Hand-over note: wax station for tuner lines

I visited an integrator who equips television tuner lines. He wants an in-line, two-head wax dispensing station, two machines a year, each set among hand benches and adapted to one plant. He will add his own scanners and brackets on site.

The work is an open steel tuner, 80 × 72 × 14.5 mm and 60 g, with three compartments. It enters at one end and leaves at the other. First its two inner screening walls, 1 mm thick, must be pressed home with at least 500 N. Then two coils each get about 0.3 ml of wax at 130 °C, within 2 mm of the coil's middle. The coils differ by tuner type, so a technician must be able to reset the dosing points by hand.

Targets:
- one tuner every 10 s
- wax ready within 30 minutes of switching on, and a fill that lasts 45 minutes
- at most 1,600 × 750 mm on the floor, 1,500 mm high and 150 kg; two people roll it into place
- work passes 800 to 900 mm above the floor
- room in front for a 600 × 200 mm tray of 15 kg

The site gives 230 V single phase, 450 W for this machine, and air at 0.5 MPa.

Operators stand beside it all shift. No finger may reach the closing press (ISO 13857). Surfaces that can be touched stay under 65 °C, except the wax outlet itself. An emergency stop, or loss of air, must shut off the wax and move the outlets clear of the work.

He can carry a build cost of 12,000 euros a machine.

We are an ordinary special-machine builder: our own machining, welding and assembly, with suppliers for mouldings, castings, sheet work, extrusions, printing, rubber, springs, woodwork, coatings, and catalogue pneumatics and controls.

# The design

**What the brief amounts to**

Every 10 s one tuner is pressed and two shots fall. At 0.3 ml a shot, 45 minutes takes 270 shots, or 81 ml from each head. The hard loads are the press force and a person leaning on the machine; the tuner weighs next to nothing.

**1. Moving the tuner: a plain belt and air stops**

A rotary table would need nests, and a transfer on each side to pass the work on in line. Pallets would need nests and a return track. I use a 70 mm belt sliding on a 2 mm stainless bed, between rails 74 mm apart. Guided 10 mm cylinders push acetal pins through the rails as stops. At each dosing station a pusher seats the tuner against the back rail with π/4 × 10² × 0.5 = 39 N. No servo or encoder is needed, which serves the cost aim.

The motor turns at 1,400 rpm through 36:1, so the 50 mm roller gives 6.1 m/min. With 30 N on the belt and friction of 0.4, the drive needs 12 N × 0.026 m = 0.3 N m; the gear motor gives 3 N m. The rollers are crowned to centre the belt, and jack screws tension it, with 5 mm of travel each way.

**2. Seating the walls without catching a finger**

A 32 mm cylinder gives 402 N at 0.5 MPa, too little. A 40 mm one gives 628 N, rated 620 N. Its platen runs on two 10 mm rods and meets the tuner after 48 of its 50 mm. A 20 mm thick bar under the bed carries the force into the side members, so the thin bed does not sag.

The track opening is 16.5 mm high over the belt. ISO 13857 asks 120 mm of reach for that, and the pad lies only 16 mm inside the entry portal's outer face. A tunnel could add the rest, but it would hide a jammed tuner and still need a stop inside. Instead an acetal gate closes each opening to 1.5 mm over the belt. The exit gate is also the work's stop. The press valve gets current only while the switches of both shut gates hold in its relay. Aluminium plates close the front and back.

**3. Dosing points that a technician can move**

A motorised gantry would reach any coil, but the points change only with the tuner type. Each head hangs on a 25 mm post by a cross clamp that sets height, swivel and tilt. As drawn, the lowered nozzles stand about 3 mm over the work and within 1 mm of a coil's middle.

An M6 screw at about 5,000 N holds roughly 2 × 0.1 × 5,000 = 1,000 N along the post, against a head of under 60 N. Below each clamp sits a collar with a stop bolt. A head loosened on its post drops 2 mm, and its nozzle still clears the tuner. A circlip keeps a lifted clamp on the post.

**4. Melting, holding and shutting off the wax**

A heated metering pump for each head costs more than a valve. I use a pressurised pot with a needle valve. The pot's 35 mm bore holds 962 mm² × 105 mm = 101 ml below its air port. A 30 mm bore would hold 74 ml and run dry too soon.

Power sets the heaters. Two of 150 W, the motor at 69 W and 36 W of controls make 405 W; two of 200 W would pass 450 W. A pot of 1.6 kg needs about 1.6 × 900 × 110 = 158 kJ, and 80 g of wax about 40 kJ more to warm and melt. At 150 W that takes 22 minutes before losses.

Both safe movements come from springs:
- **Needle.** Air lifts its piston with 126 N. The spring takes 74 N when open and the seals about 18 N. Without air the spring shuts the needle with 64 N.
- **Pot.** The 16 mm slide cylinder pushes down with 100 N. A tension spring pulls up with 36 to 51 N to lift the 16 N pot when air fails.

The pot stands off its slide on a laminate insulator. Slide switches, fittings and seals near it are heat-resistant grades.

**5. A stand that the integrator can add to**

A welded frame needs a fixture and new holes for every site. Slotted 40 mm aluminium section is sawn and drilled, and takes his brackets anywhere. The frame measures 1,200 × 380 mm. A 10 mm base plate carries conveyor, press and posts on one face. Feet carry the machine in use; screwed in, they lower it onto four castors.

**6. Processes for two machines a year**

No mould, die or casting pattern pays at this volume.
- **Deck covers, cabinet, operator box:** 1.5 mm steel, laser-cut, folded and powder coated. Bends have an inside radius of one thickness.
- **Conveyor members and guide rails:** flat bar, sawn and drilled; the rails are also milled.
- **Clamps, platen, bearing plates:** milled 6061.
- **Lids, pistons, nozzles, shafts:** turned. The lids are hard anodised because pistons run in them.
- **Bought:** cylinders, slides, valves, motor, bearings, belts, sensors, controls, castors and feet.

**7. Hoses and cables**

Needle hoses rise inside the first post and arch to the heads. The other leads hang in loops with slack for height and swing. Heater and signal cables enter the cabinet through separate holes. Sensors plug into two distributors behind a hatch. The temperature controllers' alarm contacts, in series, block the cycle until both pots are hot. The emergency stop drops the heater and motor contactor and the air dump valve.

**8. Order of assembly**

1. Legs and lower rails, feet, castors.
2. Cabinet, equipped on the bench, lowered between the legs.
3. Upper rails, base plate, pedestal, air plates, posts.
4. Conveyor, built aside with its belt and drive, then screwed down.
5. Stops, pushers, sensors, press; then their tubes and cables.
6. Covers and shelf.
7. Collars, clamps, heads, operator box.

For service, a hatch opens to the sensor plugs, the end cover comes off for a belt change, once the entry sensor is unscrewed and the start button unplugged, and the belt opens at its lace. The deck cover lifts only after the head mounts and the operator box are off. To refill, vent the pot, pull the guard's cap and take out the filler plug; the needle stays shut.

**9. Check against the brief**

- **Press force 500 N:** met, 620 N.
- **Wax within 2 mm:** missed as drawn at the first head, to be tested at the second. The nozzle tips stand within 1 mm of the coils' middles, but the first head is tilted 18° and its jet falls 7 mm to the coil, so it lands up to 7 × tan 18° = 2.3 mm farther aside, about 2.7 mm off in all. The technician must set the head to allow for that.
- **Dose 0.3 ml:** to be tested, and my main doubt. At 0.02 MPa wax can leave at √(2 × 20,000 / 800) = 7 m/s, so the 0.8 mm orifice, 0.5 mm², could pass 0.3 ml in about 85 ms. A 1.5 mm one would take about 25 ms, hardly longer than the needle's 2 mm at 100 mm/s, which takes 20 ms each way. With the pot lowered the nozzle's flats are free for a spanner, so another orifice is easy to try. The pot must first be run empty and vented: the needle's seat comes off with the nozzle, and hot wax would pour out.
- **Wax at 130 °C:** not shown at the outlet. The nozzle ends 48 mm below the pot, unheated; its temperature drop must be measured and the controller set to suit.
- **Resetting by hand:** not yet shown. Of the two coils drawn, the first still needs a corrected setting. The buyer must name the others, so that their settings can be worked out.
- **10 s cycle:** to be tested. The press needs about 2.2 s to fill, 1.4 s for gates and stroke and 1.1 s to clear.
- **Ready in 30 minutes:** to be tested; 22 minutes without losses.
- **45 minutes a fill:** met, 101 / 0.3 = 336 shots, or 56 minutes.
- **Floor space:** met, within 1,600 × 750 mm. Covers are 1,369 mm long, about 1,445 mm with a sensor cable that loops out at the entry; depth is 648 mm, without the shop's air hose.
- **Height:** met, about 1,320 mm over the hoses, of 1,500 mm.
- **Mass and rolling:** 130 kg estimated, to be weighed. Rolling is missed: I expect it to tip forward at about 10°, so it rolls on level floors only. Before release both front castors must move forward onto outriggers, at the cost of some foot room. Their reach and their fixing have to be worked out from the weighed centre of gravity.
- **Working height:** met, 842 mm at the belt, of 800 to 900 mm.
- **Tray:** met; the shelf is 680 × 240 mm. With 15 kg at its front edge each arm takes 75 N × 242 mm = 18 N m, or about 900 N in its M8 screw. A person leaning there loads them harder, which has to be worked out.
- **Supply:** met, 405 W and 0.5 MPa; 45 W is left for losses.
- **Fingers at the press:** not shown. The largest gap at the track is 6 mm, over the rails, 16 mm from the platen. ISO 13857 asks 10 mm of reach there, but 20 mm for any wider gap, so the portals' openings must come down to leave room for tolerances.
- **65 °C:** missed at the valve stems, which stand 50 mm out of their guards on the hot lids, and at the pots' undersides, which a finger can reach from below beside the nozzles. Head covers and head plates reach 25 mm below the raised pots as a skirt; if they ended level with them, 25 mm of hot pot would come out during each shot. Head covers and skirts are to be tested. Before release taller lid guards must enclose the stems and their hose fittings, so refills need a longer funnel and a filler plug tall enough to grip. Three things have to be worked out: how the hoses pass the guards' roofs while the stems drop 25 mm, whether a guard 1.5 mm from the hot lid stays under 65 °C, which needs a heat test, and how to shield the undersides and still reach the nozzles.
- **Safe on stop or air loss:** met for the wax, 64 N of spring against 18 N of friction. For the heads it isn't proven: at the top 36 − 16 = 20 N is left for slide seals and hoses. Their drag must be measured and the spring chosen to beat it. The raised platen has no lock; seal friction holds its 5 N.
- **Cost:** not costed; parts and hours must be priced against the 12,000 euros before release. The plain belt, sawn section, folded sheet and hand-set heads serve it.

Two more points stay open. The clamps have no end stops for turning, so lead slack sets the limit, and a pull can tear out the 230 V heater cable or its earth. For release, each head needs a steel cord along its leads that takes the pull before they do. Its anchors and length have to be worked out: it must allow every setting of the head, yet go taut before the leads. It can't spare the needle hose on top, but if that is pulled off, the spring shuts the needle. A technician can also lower a head until its nozzle meets the belt, about 40 mm down; the collar must be set first. The skirt can meet a part sensor's cable sooner, about 20 mm down, or at dosing height from about 20° of tilt. Those cables must leave the sensors lower.

The model doesn't show the changes named above yet: it still has the short filler plugs, high portal openings and upright sensor cables, and it lacks the castor outriggers, the taller lid guards, the shields under the pots and the steel cords.

design.py (build123d, millimetres) builds the pieces and their assembly, and ends with product, the parts list, where each made piece names the folder of its shop programs. Its other words: bodies: what moves as one, the first standing still; joins: how the copies of a body hold; joints: a tree, each at 0 in the pose drawn; stops: copies that meet at the end of a range; loops: pins that close a linkage; couples: gears, screws, belts and cables; springs: their two ends; cables: drawn only; order: each copy with the way it comes from, and how far; show: about six seconds of the product at work; carries: the load of its use; yearly: how many are made in a year; spec: the ratings, loads, sizes and flows of such a product; drives: what moves each axis; tools: tool points with their payload. Part 1 of 5:

FILE: design.py
"""In-line two-head wax dispenser for television tuners.

A belt carries each tuner from the entry hood at the right, under a seating press, to two
heated heads. At each head an air stop and a pusher hold it while a needle valve doses wax.
"""
import math
from collections import defaultdict
from contextlib import contextmanager
from functools import cache
from typing import NamedTuple

from build123d import *


O, X, Y, Z = Vector(0, 0, 0), Vector(1, 0, 0), Vector(0, 1, 0), Vector(0, 0, 1)
CUT = Mode.SUBTRACT
G18, G14 = 9.73, 13.16  # ISO 228 pipe threads G1/8 and G1/4
PITCH = {3: 0.5, 4: 0.7, 5: 0.8, 6: 1, 8: 1.25, 10: 1.5, 12: 1.75, G18: 0.907, G14: 1.337}
CORE = {3: 2.5, 4: 3.3, 5: 4.2, 6: 5, 8: 6.8, 10: 8.5, 12: 10.2}
CLEAR = {3: 3.4, 4: 4.5, 5: 5.5, 6: 6.6, 8: 9}
CLINCH = {3: (4.2, 6.3, 1.5), 4: (5.4, 7.9, 2), 6: (8.7, 11, 4)}  # hole, body and height of self-clinching nuts
LOCK_WASHER = {4: (7.6, 0.9), 5: (9.2, 1.2)}  # DIN 127 B: outside and thickness


class Holes(NamedTuple):
    """Like holes: their mouths, the way into the metal, and the depth of their full diameter."""
    points: list
    along: Vector
    d: float
    depth: float
    end: str = "through"  # or "point", "flat"
    tap: float = 0
    pitch: float = 0
    thread: float = 0
    sink: float = 0
    ream: bool = False


def clear(m, points, along, depth, sunk=False):
    """Clearance holes for screws; sunk ones take an ISO 10642 head."""
    return Holes(points, along, CLEAR[m], depth, sink=round(2.24 * m, 2) if sunk else 0)


def tapped(m, points, along, thread, through=False):
    depth = thread if through else math.ceil(thread + 3 * PITCH[m])
    return Holes(points, along, CORE[m], depth, "through" if through else "point", m, PITCH[m], thread)


def ports(m, points, along, depth):
    """Threaded holes of a bought unit."""
    return Holes(points, along, m, depth, "flat", m, PITCH[m], depth)


def far_end(holes):
    """The same through holes, entered from their other end."""
    return holes._replace(points=[p + holes.along * holes.depth for p in holes.points], along=-holes.along)


def both(half, middle=0):
    return (middle - half, middle + half)


def row(count, pitch, middle=0):
    return [middle + (k - (count - 1) / 2) * pitch for k in range(count)]


def grid(xs, ys, zs):
    """Every point of these coordinates; each is one number or several."""
    xs, ys, zs = (v if isinstance(v, (tuple, list)) else (v,) for v in (xs, ys, zs))
    return [Vector(x, y, z) for x in xs for y in ys for z in zs]


# ---- Frame: 40 x 40 section with 8 mm slots
SECTION, SECTION_R = 40, 4
HALF = SECTION / 2
SLOT_LIP = 4.5
SLOT_FORM = [(4.1, HALF), (4.1, HALF - SLOT_LIP), (10, HALF - SLOT_LIP), (10, 13), (5, 7.8)]  # half a slot
VOID, VOID_AT = 5, 15  # hollow in each corner
FRAME_L, FRAME_W, FRAME_TOP = 1200, 380, 730
LEG_FOOT = 70
LEG_L = FRAME_TOP - LEG_FOOT
LEG_X, LEG_Y = (HALF, 685, FRAME_L - HALF), (HALF, FRAME_W - HALF)
LOW_Z, TOP_Z = 98, FRAME_TOP - HALF  # the rails' axes
LONG_RAIL_L, SHORT_RAIL_L = LEG_X[1] - LEG_X[0] - SECTION, LEG_X[2] - LEG_X[1] - SECTION
CROSS_RAIL_L = FRAME_W - 2 * SECTION
STRETCHER_Y = 210
REAR_RAIL_Y = 300  # under the cabinet's back
ARM_X, ARM_L, ARM_CAP_T = (540, LEG_X[2]), 242, 4
CAB_SCREW_X, WASHER_T = 200, 3  # each side of the cabinet's middle
KEY_HOLE = 6.6  # lets the hexagon key through to a screw in the far slot
FOOT_D, FOOT_H = 80, 26
CASTOR_D, CASTOR_H, CASTOR_TRAIL = 50, 70, 22
CASTOR_W, CASTOR_CHEEK = 24, 3
CASTOR_X, CASTOR_Y = (195, 1070), 120  # each wheel swivels 13 mm or more clear of the nearest foot
ANGLE_W, ANGLE_T, ANGLE_RIB, ANGLE_SCREW = 36, 6, 4, 24  # corner brackets, where a rail covers the key hole of the one opposite
LEG_HOLES = [Holes(grid(HALF, 0, (LOW_Z - LEG_FOOT, TOP_Z - LEG_FOOT)), -X, KEY_HOLE, SECTION),
             Holes(grid(0, HALF, (LOW_Z - LEG_FOOT, TOP_Z - LEG_FOOT)), -Y, KEY_HOLE, SECTION),
             tapped(12, [O], Z, 35)]  # the feet screw in far enough to set the machine on its castors


def end_threads(*ends):
    return [tapped(8, [Z * z], -Z if z else Z, 22) for z in ends]


LONG_RAIL_HOLES = [*end_threads(0, LONG_RAIL_L), clear(6, grid(0, HALF, both(CAB_SCREW_X, LONG_RAIL_L / 2)), -Y, SECTION),
                   Holes(grid(HALF, 0, ARM_X[0] - SECTION), -X, KEY_HOLE, SECTION)]
SHORT_RAIL_HOLES = end_threads(0, SHORT_RAIL_L)
CROSS_RAIL_HOLES = [*end_threads(0, CROSS_RAIL_L), Holes(grid(HALF, 0, (STRETCHER_Y - SECTION, REAR_RAIL_Y - SECTION)), -X, KEY_HOLE, SECTION)]
SHELF_ARM_HOLES = end_threads(0)
SHELF_L, SHELF_W, SHELF_T, MAT_T = ARM_X[1] - ARM_X[0] + SECTION, 240, 9, 2
SHELF = Vector(sum(ARM_X) / 2, SHELF_W / 2 - ARM_L, FRAME_TOP)
SHELF_HOLES = [clear(6, grid(both(SHELF_L / 2 - HALF), both(80), SHELF_T), -Z, SHELF_T, sunk=True)]  # under the mat

# ---- The track. From here on, y counts from the belt's middle and z from the top of the base plate.
BASE_T = 10
TRACK = Vector(0, FRAME_W / 2, FRAME_TOP + BASE_T)
DECK_Z, SHEET = 110, 1.5
BELT_W, BELT_T = 70, 1.5
ROLLER_D, ROLLER_W, ROLLER_Z = 50, 72, 75
DRIVE_X, TAIL_X = -70, 1195
BED_Z, BED_T, BED_X = ROLLER_Z + ROLLER_D / 2, 2, (-55, 1175)
GAUGE = 37  # half the width between the rails
MEMBER_W, MEMBER_H, MEMBER_X = 15, 50, (-40, 1160)
SIDE = GAUGE + MEMBER_W  # the conveyor's outer faces
RAIL_Y = GAUGE + MEMBER_W / 2
MEMBER_Z = BED_Z - BED_T - MEMBER_H / 2
RAIL_H, RAIL_X, RAIL_LEAD = 12, (-24, 1228), (15, 4)
RAIL_SCREW_X = (15, 370, 660, 900, 1120)
STAND_X, STAND_W, STAND_T, STAND_FOOT, STAND_PITCH = (70, 620, 1020), 40, 4, 40, 20
STAND_SCREW_Y = 26
SPACER_H = 20
PLATE_T, BEARING, SEAT_FIT = 12, (12, 28, 8), 0.01  # bearing 6001 and the interference of its seats
DRIVE_SCREW_X, TAIL_SCREW_X, LUG_X = (-25, 0), (1105, 1140), 1174
TAKE_UP, TAKE_UP_PLATE_X, TAKE_UP_H = 5, (-108, 22), 42  # travel each way and the plate
LUG, LUG_H, LUG_SCREW, JACK_Z = 12, 44, 6, -16  # the jack screws push off the side members' ends
END_FLOAT = 0.4  # under each bearing, for the scatter of the conveyor's width
BEARING_PLATE_X, BEARING_PLATE_Z = (-42, 84), (-22, DECK_Z - SHEET - ROLLER_Z)  # about the drive shaft
MOTOR_DROP, MOTOR_OFFSET, MOTOR_SQUARE, MOTOR_SCREW = 125, 15, 80, 33.2  # 80 mm flange, M5 on a 94 mm circle
MOTOR_PLATE_LOW = -MOTOR_DROP - MOTOR_OFFSET - 42
MOTOR_ADJUST, MOTOR_SHAFT_HOLE, PLATE_R = 2, 20, 8
GUARD_D, GUARD_SCREW_Y = 42, (-150, -60)
PULLEY_TEETH, PULLEY_PITCH, PULLEY_L, PULLEY_HUB, DRIVE_BELT_W = 20, 5, 22, 8, 9  # HTD 5M
SHAFT_D, SHAFT_SHOULDER = 15, SIDE + PLATE_T - BEARING[2]
CLIP_Z = SHAFT_SHOULDER + BEARING[2]
DRIVE_SHAFT_END, TAIL_SHAFT_END, SHAFT_FLAT = 88, 68, 5.5
KEY_W, KEY_L, KEY_FLOOR, KEYWAY_TOP = 5, 20, 4.5, 9.8  # DIN 6885 key 5 x 5 x 20
# Two stops set a coil under each nozzle. The third holds the queue back: it blocks the next tuner, or clamps it by its flank.
STOP_X, PIN_Z, PIN_D, PIN_STROKE = (250, 454, 955), BED_Z + 6, 6, 10
PUSHER_X = tuple(x + 45 for x in STOP_X[:2])
STOP_PIN_L, PUSHER_PIN_L = 24.5, 20
MINI_BODY, MINI_GAP = (24, 32, 15), PIN_STROKE + 0.1  # the small cylinders; gap from their plate to the rail
MINI_SCREWS = grid(6, (-13, -33), -MINI_BODY[2] / 2)
MINI_PORTS = grid(-5, (-14, -32), MINI_BODY[2] / 2)
MINI_REED = Vector(MINI_BODY[0] / 2, -11, 3.5)
MINI_HOLES = [ports(3, MINI_SCREWS, Z, 5.6), ports(3, [MINI_REED], -X, 4.5), ports(5, MINI_PORTS, -Z, 4)]
BRACKET_T, BRACKET_W, BRACKET_REACH, BRACKET_DROP, BRACKET_PITCH = 3, 32, 50, 38, 16
SENSOR_X, SENSOR_SCREW = (57, 198, 285, 492, 747, 865, 1175), 14  # the fifth sees the work at the press's gate, the sixth sets the third stop
SENSOR_W, SENSOR_H, SENSOR_SUNK = 18, 22, 7.5  # they dip into the rail, to face the tuner's wall
SENSOR_NOTCH = (SENSOR_W + 1, SENSOR_SUNK + 0.5)
TUNER, TUNER_X = (80, 72, 14.5), 1160  # the work, waiting under the hood
TUNER_Y = GAUGE - 0.1 - TUNER[1] / 2

# ---- Deck covers
DECK_X, SEAM_X, END_X = -137, 1077, 1232
DECK_HALF = FRAME_W / 2 + SHEET
SKIRT, DEEP_SKIRT = 109, 220
SKIRT_SCREW_X, SKIRT_SCREW_Z = (71, 534, 996, 1168), 10
DECK_SCREW_X, EARTH_SCREW = -79, (-112, 178)
HOOD_X, HOOD_TOP, HOOD_SCREW_X, HOOD_SCREW_Z = (SEAM_X + 1, END_X - 2), 176, (1095, 1205), BED_Z + 4.5
HOOD_HALF = SIDE + SHEET
PEDESTAL, PEDESTAL_L = Vector(1085, 140, 0), 262
PEDESTAL_HOLES = end_threads(0, PEDESTAL_L)
START_BUTTON, LEGEND_X, LEGEND_Y = Vector(1120, -124, DECK_Z), (-40, 50), (-54, 56)
BUTTON_HOLE, LAMP_HOLE = 22.3, 16.2  # IEC 60947-5-1 mounting holes
BAR_W, BAR_H, BAR_X, BAR_SCREW_X = 12, 16, (40, 1190), (150, 650, 1040)
BASE_SCREW_X = (110, 600, 1140)
PILLAR_AF, PILLAR_L = 19, DECK_Z - SHEET  # the covers rest on pillars
PILLARS = [Vector(x, y, 0) for x, y in ((150, -135), (350, -135), (570, -90), (60, 140), (465, 155), (665, 90), (1092, -160))]
PILLARS += grid((880, 1055), both(75), 0) + grid(1185, both(110), 0)
HATCH, HATCH_OPENING, HATCH_LAP = Vector(465, DECK_HALF, 61), (390, 70), (16, 8)  # in the back skirt, at the plugs
HATCH_SCREWS = [HATCH + p for p in grid(both((HATCH_OPENING[0] + HATCH_LAP[0]) / 2), 0, both(25))]
FRAME_EARTH, CABLE_CLIP = Vector(590, 105, 0), Vector(1180, -20, 0)
CLIP_D, CLIP_W, CLIP_T, CLIP_LINER, CLIP_SCREW, CLIP_END = 6, 12, 0.8, 1.5, 11.5, 17.5  # P-clip
CLIP_AXIS = CLIP_D / 2 + CLIP_LINER + CLIP_T
CABLE_WAY_X, CABLE_WAY_Y, CABLE_WAY_D = (340, 550), 90, 40  # signals and heaters apart
HEATER_CLIPS = grid(410, (58, 102), 0)
SLOT_BACK, TRIM_X = 62, (302, 382)  # the deck's edge behind the track, trimmed where the heads' leads pass

# ---- Seating press
PRESS_X, PRESS_Y, PRESS_TOP = (700, 826), (-92, 107), 202
RAM_X, PRESS_STROKE = 783, 50
PORTAL_GAP, PORTAL_CLEAR = SIDE + 3, 118  # half the opening, and its height: 2 over the work and 6 over the rails
PORTAL_X, PORTAL_LEG_Y = (PRESS_X[0] + 8, PRESS_X[1] - 8), (-77, 85)
PORTAL_H = PRESS_TOP - PLATE_T
PRESS_SIDE_T, PRESS_SIDE_Z, PRESS_SIDE_SCREW_Z = 3, (100, PRESS_TOP), (122, 160)
RAM_SQUARE, RAM_L, RAM_SCREW, RAM_PORT = 54.5, 95, 19, 8.2  # ISO 21287, bore 40
GUIDE_Y, GUIDE_D, GUIDE_L, BUSH_D = 42, 10, 106, 14
PLATEN, PLATEN_Z, PAD = (50, 104, 16), 172, (50, 50, 8)
PRESS_VALVE = Vector(765, 78, PRESS_TOP)
# A gate on the upstream face of each portal shuts the track to 1.5 over the belt; the first is also the work's stop
GATE_W, GATE_H, GATE_STROKE, GATE_PLAY = 2 * GAUGE - 2, 20, 15, 1
GATE_T = RAM_X - TUNER[0] / 2 - PORTAL_X[0] - PLATE_T / 2 - GATE_PLAY
GATE_BODY, GATE_Z = (44, 37, 15), PORTAL_CLEAR + GATE_H  # its cylinder, and the face of that one's plate
GATE_SCREWS, GATE_MOUNTS = grid(both(16), 0, 0), grid(both(17), -25, GATE_BODY[2] / 2)
GATE_PORTS, GATE_REED = grid(0, (-14, -37), GATE_BODY[2] / 2), Vector(-GATE_BODY[0] / 2, -11, 0)
GATE_CYLINDER_HOLES = [clear(3, GATE_MOUNTS, -Z, GATE_BODY[2]), ports(5, GATE_PORTS, -Z, 4), ports(3, [GATE_REED], X, 4.5)]
GATE_THREADS, GATE_HOLES = ports(4, GATE_SCREWS, -Y, 6), clear(4, [p + Y * GATE_H for p in GATE_SCREWS], -Y, GATE_H, sunk=True)
ANVIL_Z = BED_Z - BED_T - SPACER_H / 2  # a spacer backs the bed under the press
# Press and pushers meet the work before their strokes end
PRESS_TOUCH = PLATEN_Z - PAD[2] - BED_Z - BELT_T - TUNER[2]
PUSHER_TOUCH = SIDE + MINI_GAP - PUSHER_PIN_L + TUNER_Y - TUNER[1] / 2

# The track's opening in the deck cover, as (from x, to x, from y, to y)
DECK_OPENINGS = [(-25, 535, -74, SLOT_BACK), (50, 535, -104, 0), (535, PRESS_X[0], -68, 64), (PRESS_X[1], SEAM_X, -55, 57),
                 (135, 190, 0, 100), (PRESS_X[1], 858, 0, 76), *[(x - 27, x + 38, 0, 106) for x in STOP_X],
                 (PRESS_X[0] - 3, PRESS_X[1] + 3, PRESS_Y[0] - 7, PRESS_Y[1] + 7),
                 (PEDESTAL.X - HALF - 1, SEAM_X, *both(HALF + 1, PEDESTAL.Y))]

# ---- Posts and head mounts
POSTS = (Vector(155, 70, 0), Vector(420, -80, 0))
POST_D, POST_FOOT, POST_L = 25, 6, 420
POST_HOLLOW, POST_SLOT, POST_SLOT_Z = 15, (40, 14), 66  # the needle hoses rise inside the post
POST_FLANGE, POST_BOSS, POST_SCREW = (70, 10), (40, 44), 20  # (diameter, height)
CLAMP_Z, COLLAR_Z, CLAMP_H, CLAMP_W = (369, 382), 305, 38, 44
STOP_BOLT_X, STOP_BOLT_L, STOP_BOLT_HEAD, HEAD_DROP = 22, 45, 4, 2  # a bolt in the collar catches a loosened head with its lowered nozzle 1 over the work
CLAMP_X, COLLAR_X, SLIT = (-30, 60), (-30, 38), 2
PINCH_X, EDGE_R = (-21, 51), 2
ROD_X, ROD_D, ROD_L, HEAD_REACH = 32, 20, 130, (111, 103)
ROD_FLANGE, ROD_PILOT, ROD_SCREW = (44, 6), (12, 4), 11.3
SWIVEL, TILT = (14, -18), (18, 3)
HEAD_RISE, HEAD_SWING = 80, 45  # the clamps have no stops against turning: the slack of the leads sets the swing
POST_CLIP_Z, POST_CLIP_T, POST_GROOVE = POST_L - 4, 1.2, (23.9, 1.3)  # circlip DIN 471 25 x 1.2: it keeps a lifted clamp wholly on its post
CLAMP_TOP = POST_FOOT + POST_CLIP_Z - CLAMP_H / 2  # the height is set from here downward, collar first; the more a head is tilted, the lower it stands
COLLAR_LOWEST = (BED_Z + RAIL_H + SENSOR_H + CLAMP_H / 2, DECK_Z + 5)  # a loosened collar slides down to the track, or its screw head to the deck
FIT = 0.04  # taken off a shaft that slides in a reamed or bored hole

# ---- Head: the origin lies on the tilt axis, z runs up the head and +y toward its post
HEAD_W, HEAD_D, HEAD_Z, HEAD_SHEET = 85, 105, (-215, 30), 1.2  # low enough to hide the lowered pot
HEAD_IN, HEAD_FRONT, HEAD_BACK = HEAD_W / 2 - HEAD_SHEET, HEAD_SHEET - HEAD_D / 2, HEAD_D / 2
HEAD_PLATE_T = 8
HEAD_WALL = HEAD_BACK - HEAD_PLATE_T  # the plate's inner face
CAP_H, CAP_HOLE, CAP_NOTCH = 30, 60, 18
COVER_SCREW_Y, COVER_SCREW_Z, FRAME_SCREW_X, CAP_SCREW = 29, 6, 15, (30, 20)
HEAD_FRAME_Z, HEAD_FRAME_T = -179, 10  # closes the cover round the pot
LEAD_SLOT, LEAD_SLOT_Z = (64, 16), -45
SLIDE_W, SLIDE_Z, SLIDE_H, TABLE_T, APPROACH = 80, (-145, -54), 21, 8, 25
SLIDE_BORE, BARREL_X, TABLE_X = 16, (18, SLIDE_W / 2), (-39, 17)  # the cylinder lies beside the table
TABLE_Y = HEAD_WALL - SLIDE_H
BARREL_Y = TABLE_Y + 0.5
SLIDE_SCREWS = grid(both(20, sum(TABLE_X) / 2), HEAD_WALL, (-130, -75))
SLIDE_PORTS = grid(both(23), HEAD_WALL - 6.5, SLIDE_Z[1])
SLIDE_REEDS = grid(SLIDE_W / 2 - 3.5, BARREL_Y, (-84, -84 - APPROACH))
# Without air a spring lifts the 16 N pot: hooked round its posts, it pulls with 36 N at the top and 51 N at the bottom
LIFT_X, LIFT_Y, LIFT_D, LIFT_WIRE, LIFT_COILS, LIFT_FREE, LIFT_TENSION, LIFT_POST_D = -33, 14, 13, 1.4, 40, 78, 10, 6
LIFT_POSTS = [Vector(LIFT_X, TABLE_Y, -139), Vector(LIFT_X, HEAD_WALL, -24)]
LIFT_Z = (LIFT_POSTS[0].Z + LIFT_POST_D / 2, LIFT_POSTS[1].Z - LIFT_POST_D / 2)
TERMINAL_BLOCK, TERMINAL_BLOCKS = (24, 14, 10), grid(both(28), HEAD_WALL, -9)  # heater and signals apart
HEAD_EARTH, HEAD_GLAND, COVER_EARTH = Vector(14, HEAD_WALL, -28), Vector(31, HEAD_WALL, -27), Vector(28, -HEAD_D / 2, -12)
INSULATOR = (36, 6, 56)
LID_UNDER, LID_T, GASKET_T, GASKET_GAP = 48, 8, 1.5, 1.2  # the lid's pilot bottoms with the gasket squeezed by a fifth
LID_TOP = LID_UNDER + LID_T
POT_D, POT_BORE, POT_Z, POT_FLOOR = 56, 35, (-190, LID_UNDER - GASKET_GAP), -94  # about 100 ml under the air port
POT_FLAT, POT_FLAT_TOP = 24, -84
POT_Y = TABLE_Y - INSULATOR[1] - POT_FLAT
POT_SCREW_X, POT_SCREW_Z, POT_MIDDLE, POT_PORT_Z = 10, (-132, -102), -120, 14
# Heater, thermocouple and earth screw enter the front flat, and stay inside the cover through the whole stroke
HEATER_D, HEATER_L, HEATER_X, HEATER_Z = 6.5, 40, 10.5, -143
PROBE, POT_EARTH, HEATER = grid(row(3, HEATER_X), -POT_FLAT, HEATER_Z)
POT_CLIP = Vector(0, -POT_FLAT, -92.5)
LID_PILOT, LID_SCREWS = (38, 3), grid(both(16.5), both(16.5), LID_TOP)  # (diameter, depth)
LID_NOSE_D, LID_LOW = 28, 18  # holds the piston's bore
FILLER_X, FILLER_D, FILLER_DEPTH = 20, 10, 26  # wax is poured in past the shut valve
# The disc and its neck stand still on the cap; the hot lid moves inside them
GUARD_DISC, GUARD_NECK, GUARD_BORE, GUARD_Z, GUARD_ROOF, ACCESS_D = (85, 8), 64, 59, (20, 64), 3, 16
STEM_D, STEM_TOP, STEM_THREAD, STEM_LOW = 18, 114, 24, 44
# Air at 0.5 MPa lifts the piston with 126 N. The spring shuts the needle with 64 N (74 N when open), against 18 N of seal friction.
PISTON_D, TAIL_D, PISTON_Z, NEEDLE_LIFT = 20, 8, (27, 80), 2
PISTON_RING_Z, TAIL_RING_Z, PISTON_PORT_Z, VENT_Z = 39.5, 75, 35, 62
SPRING_D, SPRING_WIRE, SPRING_COILS, SPRING_FREE, SPRING_Z = 12.5, 1.6, 9, 39, (STEM_LOW - NEEDLE_LIFT, 68)
NEEDLE_D, SEAT_Z, NOZZLE_TIP, NOZZLE_THREAD, NOZZLE_AF, ORIFICE = 4, -228.5, -238, 14, 17, 0.8
NOZZLE_TOP, NOZZLE_WAY, THROAT_D = POT_Z[0] + 18, 5, 9  # the wax passage
GLAND_D, GLAND_W, GLAND_Z = 5.7, 1.4, 21  # groove for the needle's O-ring

# ---- Cabinet: the origin lies in the middle of its lower front edge
CABINET = Vector((LEG_X[0] + LEG_X[1]) / 2, 0, LOW_Z + HALF)
CAB_HALF, CAB_D, CAB_H = 312, 320, 571
DOOR_HALF, OPENING_Z, DOOR_GAP, DOOR_D = 271, (34, 536), 1.6, 17
DOOR_Z = (OPENING_Z[0] + DOOR_GAP, OPENING_Z[1] - DOOR_GAP)
WINDOW_X, WINDOW_Z, PANE_T, PANE_LAP = (-218, 226), (351, 486), 2, 6
TAPE_T = 1  # elastic foam tape lets the pane grow on the steel door
LATCH, LATCH_FACE, LATCH_HOLE = Vector(-212, 0, 279), (26, 94), (22, 86)
BLOCK, BLOCK_L = 16, 25  # hinge and keeper blocks
PIVOT = Vector(DOOR_HALF - SHEET - BLOCK / 2, SHEET + BLOCK / 2, 0)
STRIKE_T, STRIKE_H, STRIKE_LAP = 3, 60, 9  # the door shuts against its front, and the tongue turns behind it
DOOR_OPEN, STAY_ARM, STAY_W, STAY_T, STAY_PIN_D = 90, 220, 15, 2, 6  # a slotted stay ends the door's swing
STAY_STUD, DOOR_EARTH = (Vector(PIVOT.X - arm, PIVOT.Y, DOOR_Z[0] + SHEET) for arm in (STAY_ARM, 60))
STAY_PIN, STAY_BRACKET_W, STAY_BRACKET_Y, STAY_BRACKET_T = Vector(0, 45, STAY_STUD.Z), 60, (2 * SHEET, 70), 5
STAY_SHUT = (STAY_PIN - STAY_STUD).length
STAY_OPEN = (STAY_PIN - PIVOT - (STAY_STUD - PIVOT).rotate(Axis.Z, DOOR_OPEN)).length
PANEL_T, PANEL_X, PANEL_Y, PANEL_LOW, PANEL_FLANGE = 2, (-202, 302), 85, 277, 35
PANEL_SCREWS = grid((-170, 25, 250), PANEL_Y - 20, CAB_H)  # put in from below, through the door
METER_X, METER_Z, METER_HOLE = (-55, 5), 364, 45  # DIN 43700 cut-out
RELAY_X, RELAY_Z, PLC_X, PLC_Z = (78, 130, 182), 452, 150, 362
SHORT_DIN, LONG_DIN, DIN_END = 220, 500, 15  # EN 60715 rail, 35 x 7.5
PANEL_WAY = Vector(-10, PANEL_Y, 470)
# Every terminal and screw of the backplate lies below the instrument panel, in a straight line from the door
BACKPLATE_HALF, BACKPLATE_Z, BACKPLATE_Y, DIN_Z = 260, (60, 280), CAB_D - 12, (125, 242)
STANDOFFS = grid(both(245), CAB_D, (75, 208))
GROMMET_HOLE = 40
ROOF_WAYS = grid([x - CABINET.X for x in CABLE_WAY_X], TRACK.Y + CABLE_WAY_Y, CAB_H)
SIDE_WAY = Vector(-CAB_HALF, 130, 325)
INLET, EARTH_STUD = Vector(-130, CAB_D, 35), Vector(-38, CAB_D, 45)

# ---- Operator box: the origin lies in the middle of its lower front edge
BOX_FOOT = Vector(10, 58, 0)  # where the pedestal meets it
BOX = TRACK + PEDESTAL + Z * PEDESTAL_L - BOX_FOOT
BOX_HALF, BOX_D, BOX_H, BOX_LID_D, FACE_T = 138, 130, 272, 18, 2
BOX_LAP = SHEET + 0.5  # room for both coats and the scatter of the bends; the screws spring the box's long walls out to the lid
BANK_KEY = (20, 6)
BOX_WAY, BOX_WAY_D = BOX_FOOT + X * 37, 25
BOX_SCREW_Y, BOX_SCREW_Z = 13, (50, 221)
BOX_TOP_SCREW, BOX_EARTH = Vector(124, BOX_SCREW_Y, BOX_H), Vector(-BOX_HALF, 26, 235)
FACE_SCREWS = grid(both(129), 0, (9, BOX_H - 9))
RUN_BUTTON, KEY_SWITCH, STOP_BUTTON = Vector(-100, 0, 213), Vector(-100, 0, 159), Vector(97, 0, 208)
LAMPS = grid(-5, 0, row(3, 28, 180))
BANKS, LED_BAR, BANK_KEYS, BANK_SCREW = grid((-97, 7), 0, 68), Vector(45, 0, 68), row(7, 13), 49
FADER, FADER_FACE, FADER_HOLE = Vector(85, 0, 136), (34, 96), (26, 88)
STRIP_STANDOFF, STRIP_SIZE, STRIP_SCREW = 6, (220, 22, 16), 104
STRIPS = grid(0, BOX_D - STRIP_STANDOFF, (130, 215))
STRIP_SCREWS = [p + X * x for p in STRIPS for x in both(STRIP_SCREW)]
DOUBLER_Y, DOUBLER_T = (24, 126), 4  # welded in from wall to wall, it takes a blow on the stop button to the pedestal

# ---- Air group on the left legs
AIR_X, AIR_PLATE_T = -36, 4
AIR_BACK = -AIR_X - AIR_PLATE_T  # from the line's axis to the plate
SERVICE_Z, SERVICE_Y, SERVICE_W = 355, row(4, 80, FRAME_W / 2), 56
VALVE_Z, PRECISION_Y, PRECISION_W, MANIFOLD_Y, MANIFOLD_W = 536, (70, 330), 40, 200, 172
VALVE_PITCH, OUTLET_X, MANIFOLD_HALF = 14, (14, 24), 50
STATIONS = ["approach 2", "pusher 1", "pusher 2", "gate 1", "gate 2", "press", "stop 3", "stop 2", "stop 1", "approach 1", "needle 1", "needle 2"]
STATION_Y = dict(zip(STATIONS, row(len(STATIONS), VALVE_PITCH)))
VALVE_Y = [y for use, y in STATION_Y.items() if use != "press"]  # that station only feeds the valve on the press
AIR_SCREW, MANIFOLD_SCREW, NIPPLE_L = 14, (70, 35), 24
SERVICE_PLATE_Z, SERVICE_SCREW_Z = (-25, 52), (40,)
VALVE_PLATE_Z, VALVE_SCREW_Z = (-56, 56), (-44, 44)

# ---- Holes, piece by piece
BASE_HOLES = [clear(8, grid(BASE_SCREW_X, both(FRAME_W / 2 - HALF), 0) + [PEDESTAL], -Z, BASE_T),
              clear(6, grid(PORTAL_X, PORTAL_LEG_Y, 0), -Z, BASE_T),
              tapped(8, grid(STAND_X, both(SIDE + STAND_SCREW_Y), 0), -Z, BASE_T, True),
              tapped(6, [p + q for p in POSTS for q in grid(both(POST_SCREW), both(POST_SCREW), 0)] + PILLARS, -Z, BASE_T, True),
              tapped(5, grid(BAR_SCREW_X, both((FRAME_W - BAR_W) / 2), 0) + [p + Y * CLIP_SCREW for p in (CABLE_CLIP, *HEATER_CLIPS)], -Z, BASE_T, True),
              tapped(4, [FRAME_EARTH], -Z, BASE_T, True)]
HUBS, HUB_SCREW, HUB_PORTS = grid(both(95, HATCH.X), 150, 0), 72, grid(row(6, 22), both(6.5), 0)  # sensor distributors
BASE_HOLES.append(tapped(4, [p + X * x for p in HUBS for x in both(HUB_SCREW)], -Z, BASE_T, True))
COVER_BAR_HOLES = [clear(5, grid(BAR_SCREW_X, 0, BAR_H), -Z, BAR_H), tapped(4, grid(SKIRT_SCREW_X, BAR_W / 2, SKIRT_SCREW_Z), -Y, BAR_W, True)]
STAND_SCREW_X = [x for at in STAND_X for x in row(2, STAND_PITCH, at)]
MEMBER_HOLES = [tapped(5, grid(RAIL_SCREW_X, 0, BED_Z - BED_T), -Z, 12),
                clear(6, grid(STAND_SCREW_X, MEMBER_W / 2, ROLLER_Z) + grid(row(2, STAND_PITCH, RAM_X), MEMBER_W / 2, ANVIL_Z), -Y, MEMBER_W),
                tapped(6, grid(DRIVE_SCREW_X + TAIL_SCREW_X, MEMBER_W / 2, ROLLER_Z), -Y, MEMBER_W, True),
                tapped(5, grid([x for at in STOP_X + PUSHER_X for x in row(2, BRACKET_PITCH, at)], MEMBER_W / 2, ROLLER_Z), -Y, MEMBER_W, True)]


def guide_rail_holes(side, pins):
    return [clear(5, grid(RAIL_SCREW_X, 0, RAIL_H), -Z, RAIL_H, sunk=True),
            Holes(grid(pins, MEMBER_W / 2, PIN_Z - BED_Z), -Y, PIN_D + 0.6, MEMBER_W),
            tapped(4, grid(HOOD_SCREW_X, side * MEMBER_W / 2, HOOD_SCREW_Z - BED_Z), Y * -side, 8)]


FRONT_RAIL_HOLES = guide_rail_holes(-1, PUSHER_X)
BACK_RAIL_HOLES = [*guide_rail_holes(1, STOP_X), tapped(3, grid([x for at in SENSOR_X for x in both(SENSOR_SCREW, at)], 0, RAIL_H), -Z, RAIL_H, True)]
SPACER_HOLES = [tapped(6, grid(row(2, STAND_PITCH), s * GAUGE, 0), Y * -s, 14) for s in (-1, 1)]
STAND_HOLES = [clear(6, grid(row(2, STAND_PITCH), 0, ROLLER_Z), Y, STAND_T), clear(8, grid(0, STAND_SCREW_Y, 0), Z, STAND_T)]
LUG_HOLES = [tapped(5, grid(0, LUG / 2, both(LUG_SCREW)), -Y, LUG, True), tapped(6, grid(LUG / 2, 0, JACK_Z), -X, LUG, True)]
TAKE_UP_HOLES = clear(5, grid(LUG_X - TAIL_X, both(LUG_SCREW), PLATE_T), -Z, PLATE_T)
# Bearing plates lie with the seat's mouth up, the shaft on the z axis
SEAT_HOLES = [Holes([Z * PLATE_T], -Z, 24, PLATE_T), Holes([Z * PLATE_T], -Z, BEARING[1] - SEAT_FIT, BEARING[2] + END_FLOAT, "flat", sink=BEARING[1] + 1, ream=True)]


def drive_plate_holes(hand):
    return [clear(6, grid([hand * (x - DRIVE_X) for x in DRIVE_SCREW_X], 0, PLATE_T), -Z, PLATE_T),
            tapped(4, grid(hand * (DECK_SCREW_X - DRIVE_X), BEARING_PLATE_Z[1], PLATE_T / 2), -Y, 10)]


MOTOR_SCREWS = grid(both(MOTOR_SCREW), both(MOTOR_SCREW, -MOTOR_OFFSET), 0)
MOTOR_SLOTS = [(p.X, p.Y - MOTOR_DROP) for p in MOTOR_SCREWS]
GUARD_HOLES = [tapped(4, grid(s * BEARING_PLATE_X[0], GUARD_SCREW_Y, PLATE_T / 2), X * s, 8) for s in (-1, 1)]
TAKE_UP_SLOTS = [(x - TAIL_X, 0) for x in TAIL_SCREW_X]
ROLLER_BORE = Holes([Z * ROLLER_W / 2], -Z, SHAFT_D, ROLLER_W, sink=SHAFT_D + 1, ream=True)
ROLLER_SCREW = tapped(5, [X * ROLLER_D / 2], -X, ROLLER_D / 2 - KEYWAY_TOP, True)
PIN_THREAD, PILLAR_THREAD = tapped(3, [O], Z, 7), tapped(6, [O], Z, 13)
PORTAL_HOLES = [tapped(6, grid(0, PORTAL_LEG_Y, 0), Z, 13), tapped(6, grid(0, PORTAL_LEG_Y, PORTAL_H), -Z, 15),
                tapped(4, grid(0, PRESS_Y[0], PRESS_SIDE_SCREW_Z), Y, 9), tapped(4, grid(0, PRESS_Y[1], PRESS_SIDE_SCREW_Z), -Y, 9),
                tapped(3, [Vector(PLATE_T / 2, p.X, GATE_Z - p.Y) for p in GATE_MOUNTS], -X, PLATE_T, True)]
PRESS_WAY, PRESS_WAY_D, RAM_WAY_D = Vector(725, 68, PLATE_T), 10, 20  # the leads' hole passes a reed switch but no finger
PRESS_TOP_HOLES = [clear(6, grid(PORTAL_X, PORTAL_LEG_Y, PLATE_T), -Z, PLATE_T, sunk=True),
                   clear(6, grid(both(RAM_SCREW, RAM_X), both(RAM_SCREW), PLATE_T), -Z, PLATE_T),
                   Holes(grid(RAM_X, 0, PLATE_T), -Z, RAM_WAY_D, PLATE_T), Holes([PRESS_WAY], -Z, PRESS_WAY_D, PLATE_T, sink=PRESS_WAY_D + 1),
                   Holes(grid(PRESS_VALVE.X, PRESS_VALVE.Y, PLATE_T), -Z, 9, PLATE_T),
                   Holes(grid(RAM_X, both(GUIDE_Y), PLATE_T), -Z, BUSH_D, PLATE_T, sink=BUSH_D + 1, ream=True),
                   tapped(3, grid(both(10, PRESS_VALVE.X), PRESS_VALVE.Y, PLATE_T), -Z, PLATE_T, True)]
RAM_SINKS = clear(6, grid(both(RAM_SCREW, RAM_X), both(RAM_SCREW), 0), Z, PLATE_T, sunk=True)
PAD_SCREWS = grid(both(17), 0, 0)
GUIDE_SEATS = Holes(grid(0, both(GUIDE_Y), 0), Z, 10, 5.5, "flat")  # the rods find their bushes before their screws are tightened
PLATEN_HOLES = [Holes([O], Z, 8.8, PLATEN[2], tap=10, pitch=1.25, thread=PLATEN[2]),
                clear(5, GUIDE_SEATS.points, Z, PLATEN[2]), GUIDE_SEATS, tapped(4, PAD_SCREWS, Z, 10)]
PAD_HOLES = [clear(4, PAD_SCREWS, Z, PAD[2], sunk=True)]
GUIDE_THREAD = tapped(5, [O], Z, 11)
POST_SET_SCREWS = tapped(8, grid(POST_BOSS[0] / 2, 0, (19, 35)), -X, 9, True)
POST_SOCKET = Holes([Z * POST_BOSS[1]], -Z, POST_D, POST_BOSS[1] - POST_FOOT, "flat", sink=POST_D + 1, ream=True)
POST_BASE_HOLES = [clear(6, grid(both(POST_SCREW), both(POST_SCREW), 0), Z, POST_FLANGE[1]), POST_SET_SCREWS]
POST_BORE = Holes([Z * CLAMP_H / 2], -Z, POST_D, CLAMP_H, sink=POST_D + 1, ream=True)
ROD_BORE = Holes([Vector(ROD_X, -CLAMP_W / 2, 0)], Y, ROD_D, CLAMP_W, sink=ROD_D + 1, ream=True)


def pinch(at, along, width):
    """A clamp screw's hole: tapped right through, then opened out as far as the slit."""
    return [tapped(6, [at], along, width, True), clear(6, [at], along, width / 2)]


POST_PINCH = pinch(Vector(PINCH_X[0], -CLAMP_W / 2, 0), Y, CLAMP_W)
ROD_PINCH = pinch(Vector(PINCH_X[1], 0, CLAMP_H / 2), -Z, CLAMP_H)
STOP_BOLT_HOLE = tapped(6, grid(STOP_BOLT_X, 0, CLAMP_H / 2), -Z, CLAMP_H, True)
TILT_ROD_HOLES = [clear(5, grid(both(ROD_SCREW), both(ROD_SCREW), 0), Z, ROD_FLANGE[1])]
HEAD_PLATE_SCREWS = grid(both(CAP_SCREW[0]), HEAD_BACK, CAP_SCREW[1]) + grid(both(FRAME_SCREW_X), HEAD_BACK, HEAD_FRAME_Z)
HEAD_PLATE_HOLES = [clear(4, HEAD_PLATE_SCREWS, -Y, HEAD_PLATE_T),
                    clear(4, [p + Y * HEAD_PLATE_T for p in SLIDE_SCREWS], -Y, HEAD_PLATE_T, sunk=True),
                    tapped(5, grid(both(ROD_SCREW), HEAD_BACK, both(ROD_SCREW)), -Y, HEAD_PLATE_T, True),
                    tapped(3, [p + Y * HEAD_PLATE_T for p in TERMINAL_BLOCKS], -Y, HEAD_PLATE_T, True),
                    tapped(4, [HEAD_EARTH + Y * HEAD_PLATE_T], -Y, HEAD_PLATE_T, True),
                    Holes([HEAD_GLAND + Y * HEAD_PLATE_T], -Y, 10.5, HEAD_PLATE_T, tap=12, pitch=1.5, thread=HEAD_PLATE_T),
                    tapped(5, [LIFT_POSTS[1] + Y * HEAD_PLATE_T], -Y, HEAD_PLATE_T, True),
                    Holes([Y * HEAD_BACK], -Y, ROD_PILOT[0], HEAD_PLATE_T, sink=ROD_PILOT[0] + 1, ream=True)]
CAP_BORES = [Holes(grid(0, POT_Y, CAP_H), -Z, CAP_HOLE, CAP_H), Holes(grid(0, POT_Y, CAP_H), -Z, GUARD_NECK, CAP_H - GUARD_Z[0], "flat")]
GUARD_SET_SCREW = tapped(4, grid(HEAD_IN, POT_Y, (CAP_H + GUARD_Z[0]) / 2), -X, 10, True)
COVER_STUD_HOLE = Holes([COVER_EARTH], Y, 5, HEAD_SHEET)
HEAD_CAP_HOLES = [GUARD_SET_SCREW, tapped(4, grid(both(CAP_SCREW[0]), HEAD_WALL, CAP_SCREW[1]), -Y, 10),
                  *[tapped(4, grid(s * HEAD_IN, both(COVER_SCREW_Y), COVER_SCREW_Z), X * -s, 8) for s in (-1, 1)]]
HEAD_FRAME_HOLES = [tapped(4, grid(both(FRAME_SCREW_X), y, 0), way, 10) for y, way in ((HEAD_WALL, -Y), (HEAD_FRONT, Y))]
HEAD_FRAME_BORE = Holes(grid(0, POT_Y, HEAD_FRAME_T / 2), -Z, CAP_HOLE, HEAD_FRAME_T)
INSULATOR_HOLES = [clear(4, grid(both(POT_SCREW_X), 0, [z - POT_MIDDLE for z in POT_SCREW_Z]), Y, INSULATOR[1])]
POT_MOUTH = [Holes([Z * POT_Z[1]], -Z, d, POT_Z[1] - POT_FLOOR, end) for d, end in ((25, "point"), (POT_BORE, "flat"))]  # the cone leads the needle in
POT_SEAT = Holes([Z * POT_Z[1]], -Z, *LID_PILOT, "flat", sink=LID_PILOT[0] + 0.6, ream=True)
POT_RIM_HOLES = tapped(4, [Vector(p.X, p.Y, POT_Z[1]) for p in LID_SCREWS], -Z, 9)
LID_SEAT_Z = POT_Z[1] - LID_PILOT[1]
FILLER = Holes(grid(FILLER_X, 0, LID_TOP), -Z, FILLER_D - 1, LID_TOP - LID_SEAT_Z, tap=FILLER_D, pitch=1, thread=LID_TOP - LID_SEAT_Z)
LID_HOLES = [clear(4, LID_SCREWS, -Z, LID_T), FILLER]
GUARD_ROOM = Holes([Z * GUARD_Z[0]], Z, GUARD_BORE, GUARD_Z[1] - GUARD_ROOF - GUARD_Z[0], "flat", sink=GUARD_BORE + 1)
STEM_WAY, ACCESS_HOLE = (Holes(grid(x, 0, GUARD_Z[1]), -Z, d, GUARD_ROOF) for x, d in ((0, STEM_D + 2), (FILLER_X, ACCESS_D)))
POT_THROAT = [Holes([Z * POT_Z[0]], Z, 12.5, 26, "point", NOZZLE_THREAD, 1.5, 21), Holes([Z * POT_Z[0]], Z, THROAT_D, POT_FLOOR - POT_Z[0]),
              Holes([Z * POT_Z[0]], Z, 17.6, 1.2, "flat")]
POT_HEAT_HOLES = [Holes([HEATER], Y, HEATER_D, HEATER_L + 1, "point", ream=True), tapped(6, [PROBE], Y, 12)]
POT_FLAT_HOLES = [clear(4, grid(both(POT_SCREW_X), -POT_FLAT, POT_SCREW_Z), Y, 2 * POT_FLAT),
                  tapped(4, [Vector(0, -POT_FLAT, POT_MIDDLE), POT_EARTH], Y, 8), tapped(5, [POT_CLIP - Z * CLIP_SCREW], Y, 10.5)]
POT_PORT = Vector(0, POT_D / 2 - 1, POT_PORT_Z)
POT_SPOT = Holes([POT_PORT + Y], -Y, 12, 1, "flat")
POT_PORT_HOLE = tapped(5, [POT_PORT], -Y, 10, True)
POT_SET_SCREW = tapped(4, grid(POT_D / 2, 0, HEATER_Z), -X, 15, True)
LID_SOCKET = Holes([Z * LID_TOP], -Z, STEM_THREAD - 1, LID_TOP - STEM_LOW, "flat", STEM_THREAD, 1, 10.5)
LID_BORE = Holes([Z * STEM_LOW], -Z, PISTON_D, STEM_LOW - PISTON_Z[0] + 2, "flat", sink=PISTON_D + 1, ream=True)
NEEDLE_GUIDE = Holes([Z * LID_LOW], Z, NEEDLE_D + 0.1, PISTON_Z[0] - LID_LOW)
SPRING_BORE = Holes([Z * STEM_LOW], Z, SPRING_D + 0.5, SPRING_Z[1] - STEM_LOW, "flat")
TAIL_BORE = Holes([Z * SPRING_Z[1]], Z, TAIL_D, PISTON_Z[1] + NEEDLE_LIFT + 1 - SPRING_Z[1], "flat", sink=TAIL_D + 1, ream=True)
STEM_PORT = tapped(5, [Z * STEM_TOP], -Z, 6)._replace(depth=STEM_TOP - PISTON_Z[1], end="through")
STEM_VENT = Holes(grid(0, STEM_D / 2, VENT_Z), -Y, 3, 4)  # also takes a hook spanner
PISTON_THREAD = Holes([Z * PISTON_Z[0]], Z, CORE[4], 29, "point", 4, PITCH[4], 7.5)
PISTON_BORE = Holes([Z * PISTON_Z[1]], -Z, 2.5, 24)
PISTON_PORT = Holes(grid(0, PISTON_D / 2 - 1, PISTON_PORT_Z), -Y, 2, PISTON_D - 2)
NOZZLE_BORE = Holes([Z * NOZZLE_TOP], -Z, NOZZLE_WAY, NOZZLE_TOP - SEAT_Z - 0.3 * (NOZZLE_WAY - ORIFICE), "point", sink=THROAT_D)
NOZZLE_ORIFICE = Holes([Z * NOZZLE_TIP], Z, ORIFICE, 10)
NOZZLE_RELIEF = Holes([Z * NOZZLE_TIP], Z, 1.5, 7, "point")  # leaves only 2 of the fine hole to drill
LID_SCREW_HOLES = [Holes(grid(s * BOX_HALF, BOX_SCREW_Y, BOX_SCREW_Z), X * -s, CLINCH[3][0], SHEET) for s in (-1, 1)]
BOX_NUT_HOLES = [*LID_SCREW_HOLES, Holes([BOX_TOP_SCREW], -Z, CLINCH[3][0], SHEET), Holes([BOX_EARTH], X, CLINCH[3][0], SHEET)]
STRIP_HOLES = Holes([p + Y * STRIP_STANDOFF for p in STRIP_SCREWS], -Y, CLINCH[3][0], SHEET)
FACE_SCREW_HOLES = Holes([p + Y * FACE_T for p in FACE_SCREWS], Y, CLINCH[3][0], SHEET)
DOOR_PIVOT_HOLES = [Holes([PIVOT + Z * z], way, 5.7, SHEET) for z, way in zip(DOOR_Z, (Z, -Z))]
CABINET_PIVOT_HOLES = [clear(8, [PIVOT], Z, SHEET), clear(8, [PIVOT + Z * CAB_H], -Z, SHEET)]
STAY_THREAD = tapped(5, [STAY_PIN], -Z, STAY_BRACKET_T, True)
DOOR_STUD_HOLES = Holes([STAY_STUD - Z * SHEET, DOOR_EARTH - Z * SHEET], Z, 5, SHEET)
DOOR_BLOCK_HOLES = [tapped(8, [O], Z, BLOCK_L, True)]
EARTH_STUD_HOLE = Holes([EARTH_STUD], -Y, 5, SHEET)
ROOF_NUT_HOLES = Holes([p - Z * SHEET for p in PANEL_SCREWS], Z, CLINCH[4][0], SHEET)
PANEL_HOLES = Holes(grid(both(SHORT_DIN / 2 - DIN_END, PLC_X), PANEL_Y, (PLC_Z, RELAY_Z)), Y, CLINCH[4][0], PANEL_T)
BACKPLATE_HOLES = Holes(grid(both(LONG_DIN / 2 - DIN_END), BACKPLATE_Y, DIN_Z), Y, CLINCH[4][0], PANEL_T)
SERVICE_SCREWS = grid(0, SERVICE_Y, both(AIR_SCREW))
VALVE_SCREWS = grid(0, PRECISION_Y, both(AIR_SCREW)) + grid(0, both(MANIFOLD_SCREW[0], MANIFOLD_Y), both(MANIFOLD_SCREW[1]))


# ---- Turned outlines, as (diameter, z) from the lower end up
def bar_form(d, z0, z1, edge=0.5):
    return [(d - 2 * edge, z0), (d, z0 + edge), (d, z1 - edge), (d - 2 * edge, z1)]


SHAFT_SEAT = bar_form(SHAFT_D - FIT, -SHAFT_SHOULDER, SHAFT_SHOULDER, 0.3)


def shaft_form(*ends):
    """A roller's seat between two k5 bearing journals, each with a groove for a DIN 471 circlip."""
    d = BEARING[0]
    low, high = ([*SHAFT_SEAT[2:], (d + SEAT_FIT, SHAFT_SHOULDER), (d + SEAT_FIT, CLIP_Z), (11.5, CLIP_Z),
                  (11.5, CLIP_Z + 1.1), (d - 0.02, CLIP_Z + 1.1), (d - 0.02, end - 0.5), (d - 1, end)] for end in ends)
    return [(d, -z) for d, z in reversed(low)] + high


ROLLER_HALF = [(ROLLER_D, 15), (ROLLER_D - 0.6, ROLLER_W / 2 - 0.5), (ROLLER_D - 1.6, ROLLER_W / 2)]  # crowned, so that the belt tracks
ROLLER_FORM = [(d, -z) for d, z in reversed(ROLLER_HALF)] + ROLLER_HALF
DRIVE_SHAFT_FORM, TAIL_SHAFT_FORM = shaft_form(TAIL_SHAFT_END, DRIVE_SHAFT_END), shaft_form(TAIL_SHAFT_END, TAIL_SHAFT_END)
STOP_PIN_FORM, PUSHER_PIN_FORM = bar_form(PIN_D, 0, STOP_PIN_L), bar_form(PIN_D, 0, PUSHER_PIN_L)
GUIDE_FORM, POST_BAR = bar_form(GUIDE_D - FIT, 0, GUIDE_L), bar_form(POST_D - FIT, 0, POST_L, 1)
POST_FORM = [*POST_BAR[:2], (POST_D - FIT, POST_CLIP_Z), (POST_GROOVE[0], POST_CLIP_Z), (POST_GROOVE[0], POST_CLIP_Z + POST_GROOVE[1]),
             (POST_D - FIT, POST_CLIP_Z + POST_GROOVE[1]), *POST_BAR[2:]]
POST_BASE_FORM = [*bar_form(POST_FLANGE[0], 0, POST_FLANGE[1]), (POST_BOSS[0], POST_FLANGE[1]), *bar_form(POST_BOSS[0], 0, POST_BOSS[1], 1)[2:]]
TILT_ROD_FORM = [*bar_form(ROD_PILOT[0] - FIT, -ROD_PILOT[1], 0)[:2], (ROD_PILOT[0] - FIT, 0), *bar_form(ROD_FLANGE[0], 0, ROD_FLANGE[1]),
                 (ROD_D - FIT, ROD_FLANGE[1]), *bar_form(ROD_D - FIT, 0, ROD_L, 1)[2:]]
POT_FORM = bar_form(POT_D, *POT_Z)
LID_FORM = [*bar_form(LID_NOSE_D, LID_LOW, 0, 1)[:2], (LID_NOSE_D, LID_SEAT_Z), *bar_form(LID_PILOT[0] - 0.1, LID_SEAT_Z, 0, 0.3)[:2],
            (LID_PILOT[0] - 0.1, LID_UNDER), *bar_form(POT_D, LID_UNDER, LID_TOP)]
GUARD_UNDER = GUARD_Z[1] - GUARD_DISC[1]
LID_GUARD_FORM = [*bar_form(GUARD_NECK - 0.1, GUARD_Z[0], 0)[:2], (GUARD_NECK - 0.1, GUARD_UNDER), *bar_form(GUARD_DISC[0], GUARD_UNDER, GUARD_Z[1], 1.5)]

STEM_FORM = [*bar_form(LID_SOCKET.d - FIT, STEM_LOW, 0, 0.3)[:2], (LID_SOCKET.d - FIT, STEM_LOW + 3), (STEM_THREAD, STEM_LOW + 3.5),
             *bar_form(STEM_THREAD, 0, LID_TOP)[2:], (STEM_D, LID_TOP), *bar_form(STEM_D, 0, STEM_TOP, 2)[2:]]


def ring_groove(bore, play, z):
    """Squeezes a 1.5 mm cord by 17 %."""
    return [(bore - play, z - 1), (bore - 2.5, z - 1), (bore - 2.5, z + 1), (bore - play, z + 1)]


PISTON_FORM = [*bar_form(PISTON_D - 2, PISTON_Z[0], 0)[:2], (PISTON_D - 2, PISTON_RING_Z - 3), (PISTON_D - 0.1, PISTON_RING_Z - 2),
               *ring_groove(PISTON_D, 0.1, PISTON_RING_Z), *bar_form(PISTON_D - 0.1, 0, SPRING_Z[0], 0.3)[2:],
               (TAIL_D - 0.2, SPRING_Z[0]), *ring_groove(TAIL_D, 0.2, TAIL_RING_Z), *bar_form(TAIL_D - 0.2, 0, PISTON_Z[1])[2:]]
NEEDLE_CONE = 1 / (2 * math.tan(math.radians(30)))  # rise for each millimetre of diameter
NEEDLE_FORM = [*[(d, round(SEAT_Z + (d - ORIFICE) * NEEDLE_CONE, 3)) for d in (0.5, NEEDLE_D)], *bar_form(NEEDLE_D, 0, PISTON_Z[0] + 6)[2:]]
NOZZLE_COLLAR = (POT_Z[0] - 9, POT_Z[0])
NOZZLE_FORM = [(2.5, NOZZLE_TIP), (10, NOZZLE_TIP + 12), (10, NOZZLE_COLLAR[0]), (20, NOZZLE_COLLAR[0]), (20, POT_Z[0]), (NOZZLE_THREAD, POT_Z[0]),
               (NOZZLE_THREAD, POT_Z[0] + 1.2), (11.6, POT_Z[0] + 1.2), (11.6, POT_Z[0] + 3.7), (NOZZLE_THREAD, POT_Z[0] + 3.7),
               *bar_form(NOZZLE_THREAD, 0, NOZZLE_TOP, 1)[2:]]
NOZZLE_FLAT_TOP = POT_Z[0] - 3


# ================================================================ Features
def frame(at=O, z=Z, x=None):
    """A place whose z axis points along z."""
    return Location(Plane(Vector(at), x if x is not None else Y if abs(z.X) > 0.9 else X, z))


def block(xs, ys, zs, mode=Mode.ADD):
    with Locations(Vector(sum(xs) / 2, sum(ys) / 2, sum(zs) / 2)):
        Box(*(abs(v[1] - v[0]) for v in (xs, ys, zs)), mode=mode)


def pad(at, along, w, h, length, r, mode=Mode.ADD):
    """A rectangle with round corners, extruded from at."""
    with BuildSketch(Plane(frame(at, along))) as outline:
        RectangleRounded(w, h, r)
    extrude(outline.sketch, amount=length, mode=mode)


def plate(xs, ys, zs, r, mode=Mode.ADD):
    """A block whose upright edges are round."""
    pad((sum(xs) / 2, sum(ys) / 2, zs[0]), Z, xs[1] - xs[0], ys[1] - ys[0], zs[1] - zs[0], r, mode)


def rod(d, points, along, length, mode=Mode.ADD):
    with Locations(*[frame(p, along) for p in (points if isinstance(points, list) else [points])]):
        Cylinder(d / 2, length, align=(Align.CENTER, Align.CENTER, Align.MIN), mode=mode)


def hexagon(flats, at, along, length, mode=Mode.ADD):
    with BuildSketch(Plane(frame(at, along))) as outline:
        RegularPolygon(flats / 2, 6, major_radius=False)
    extrude(outline.sketch, amount=length, mode=mode)


def turn(form):
    """A solid about z, from its outline."""
    points = [(0, form[0][1]), *[(d / 2, z) for d, z in form], (0, form[-1][1])]
    with BuildSketch(Plane.XZ) as outline:
        Polygon(*points, align=None)
    revolve(outline.sketch, Axis.Z)


def drill(*groups):
    low = (Align.CENTER, Align.CENTER, Align.MIN)
    for h in groups:
        rod(h.d, h.points, h.along, h.depth, CUT)
        if h.tap > h.d:
            rod(h.tap, h.points, h.along, h.thread, CUT)
        if h.end == "point":
            with Locations(*[frame(p + h.along * h.depth, h.along) for p in h.points]):
                Cone(h.d / 2, 0, 0.3 * h.d, align=low, mode=CUT)
        if h.sink:
            with Locations(*[frame(p, h.along) for p in h.points]):
                Cone(h.sink / 2, h.d / 4, (h.sink - h.d / 2) / 2, align=low, mode=CUT)


def fold(xs, ys, zs, t, face, flanges):
    """Sheet on one face of a box, with flanges (side, height) bent at an inside radius of t. A later flange laps an earlier one."""
    corners = grid(xs, ys, zs)
    sides = [side for side, _ in flanges]

    def reach(way, less=0):
        return way * (max(c.dot(way) for c in corners) - less)

    def flat_end(way):
        return reach(way, 2 * t if way in sides else 0)

    def slab(a, b):
        block(*zip(tuple(a), tuple(b)))

    u, v = sides[0], face.cross(sides[0])
    slab(reach(face) + flat_end(u) + flat_end(v), reach(face, t) + flat_end(-u) + flat_end(-v))
    for k, (side, height) in enumerate(flanges):
        along = face.cross(side)
        with BuildSketch(Plane(reach(face, 2 * t) + flat_end(side) + flat_end(-along), face, along)) as bend:
            Circle(2 * t)
            Circle(t, mode=CUT)
            Rectangle(2 * t, 2 * t, align=(Align.MIN, Align.MIN), mode=Mode.INTERSECT)
        extrude(bend.sketch, amount=(flat_end(along) - flat_end(-along)).length)
        a, b = (reach(way, t + 0.6 if way in sides[k:] else 0) for way in (along, -along))
        slab(reach(face, 2 * t) + reach(side) + a, reach(face, height) + reach(side, t) + b)


# ================================================================ Frame
@cache
def slotted_section():
    with BuildSketch() as section:
        RectangleRounded(SECTION, SECTION, SECTION_R)
        with PolarLocations(0, 4):
            Polygon(*reversed(SLOT_FORM), *[(-x, y) for x, y in SLOT_FORM], align=None, mode=CUT)
        with GridLocations(2 * VOID_AT, 2 * VOID_AT, 2, 2):
            Rectangle(VOID, VOID, mode=CUT)
        Circle(CORE[8] / 2, mode=CUT)
    return section.sketch


def slotted_bar(length, holes):
    section = slotted_section()
    with BuildPart() as bar:
        extrude(section, amount=length)
        drill(*holes)
    return bar.part


def make_leg():
    return slotted_bar(LEG_L, LEG_HOLES)


def make_long_rail():
    return slotted_bar(LONG_RAIL_L, LONG_RAIL_HOLES)


def make_short_rail():
    return slotted_bar(SHORT_RAIL_L, SHORT_RAIL_HOLES)


def make_cross_rail():
    return slotted_bar(CROSS_RAIL_L, CROSS_RAIL_HOLES)


def make_shelf_arm():
    return slotted_bar(ARM_L, SHELF_ARM_HOLES)


def make_pedestal():
    return slotted_bar(PEDESTAL_L, PEDESTAL_HOLES)


def make_shelf():
    with BuildPart() as shelf:
        block(both(SHELF_L / 2), both(SHELF_W / 2), (0, SHELF_T))
        drill(*SHELF_HOLES)
    return shelf.part
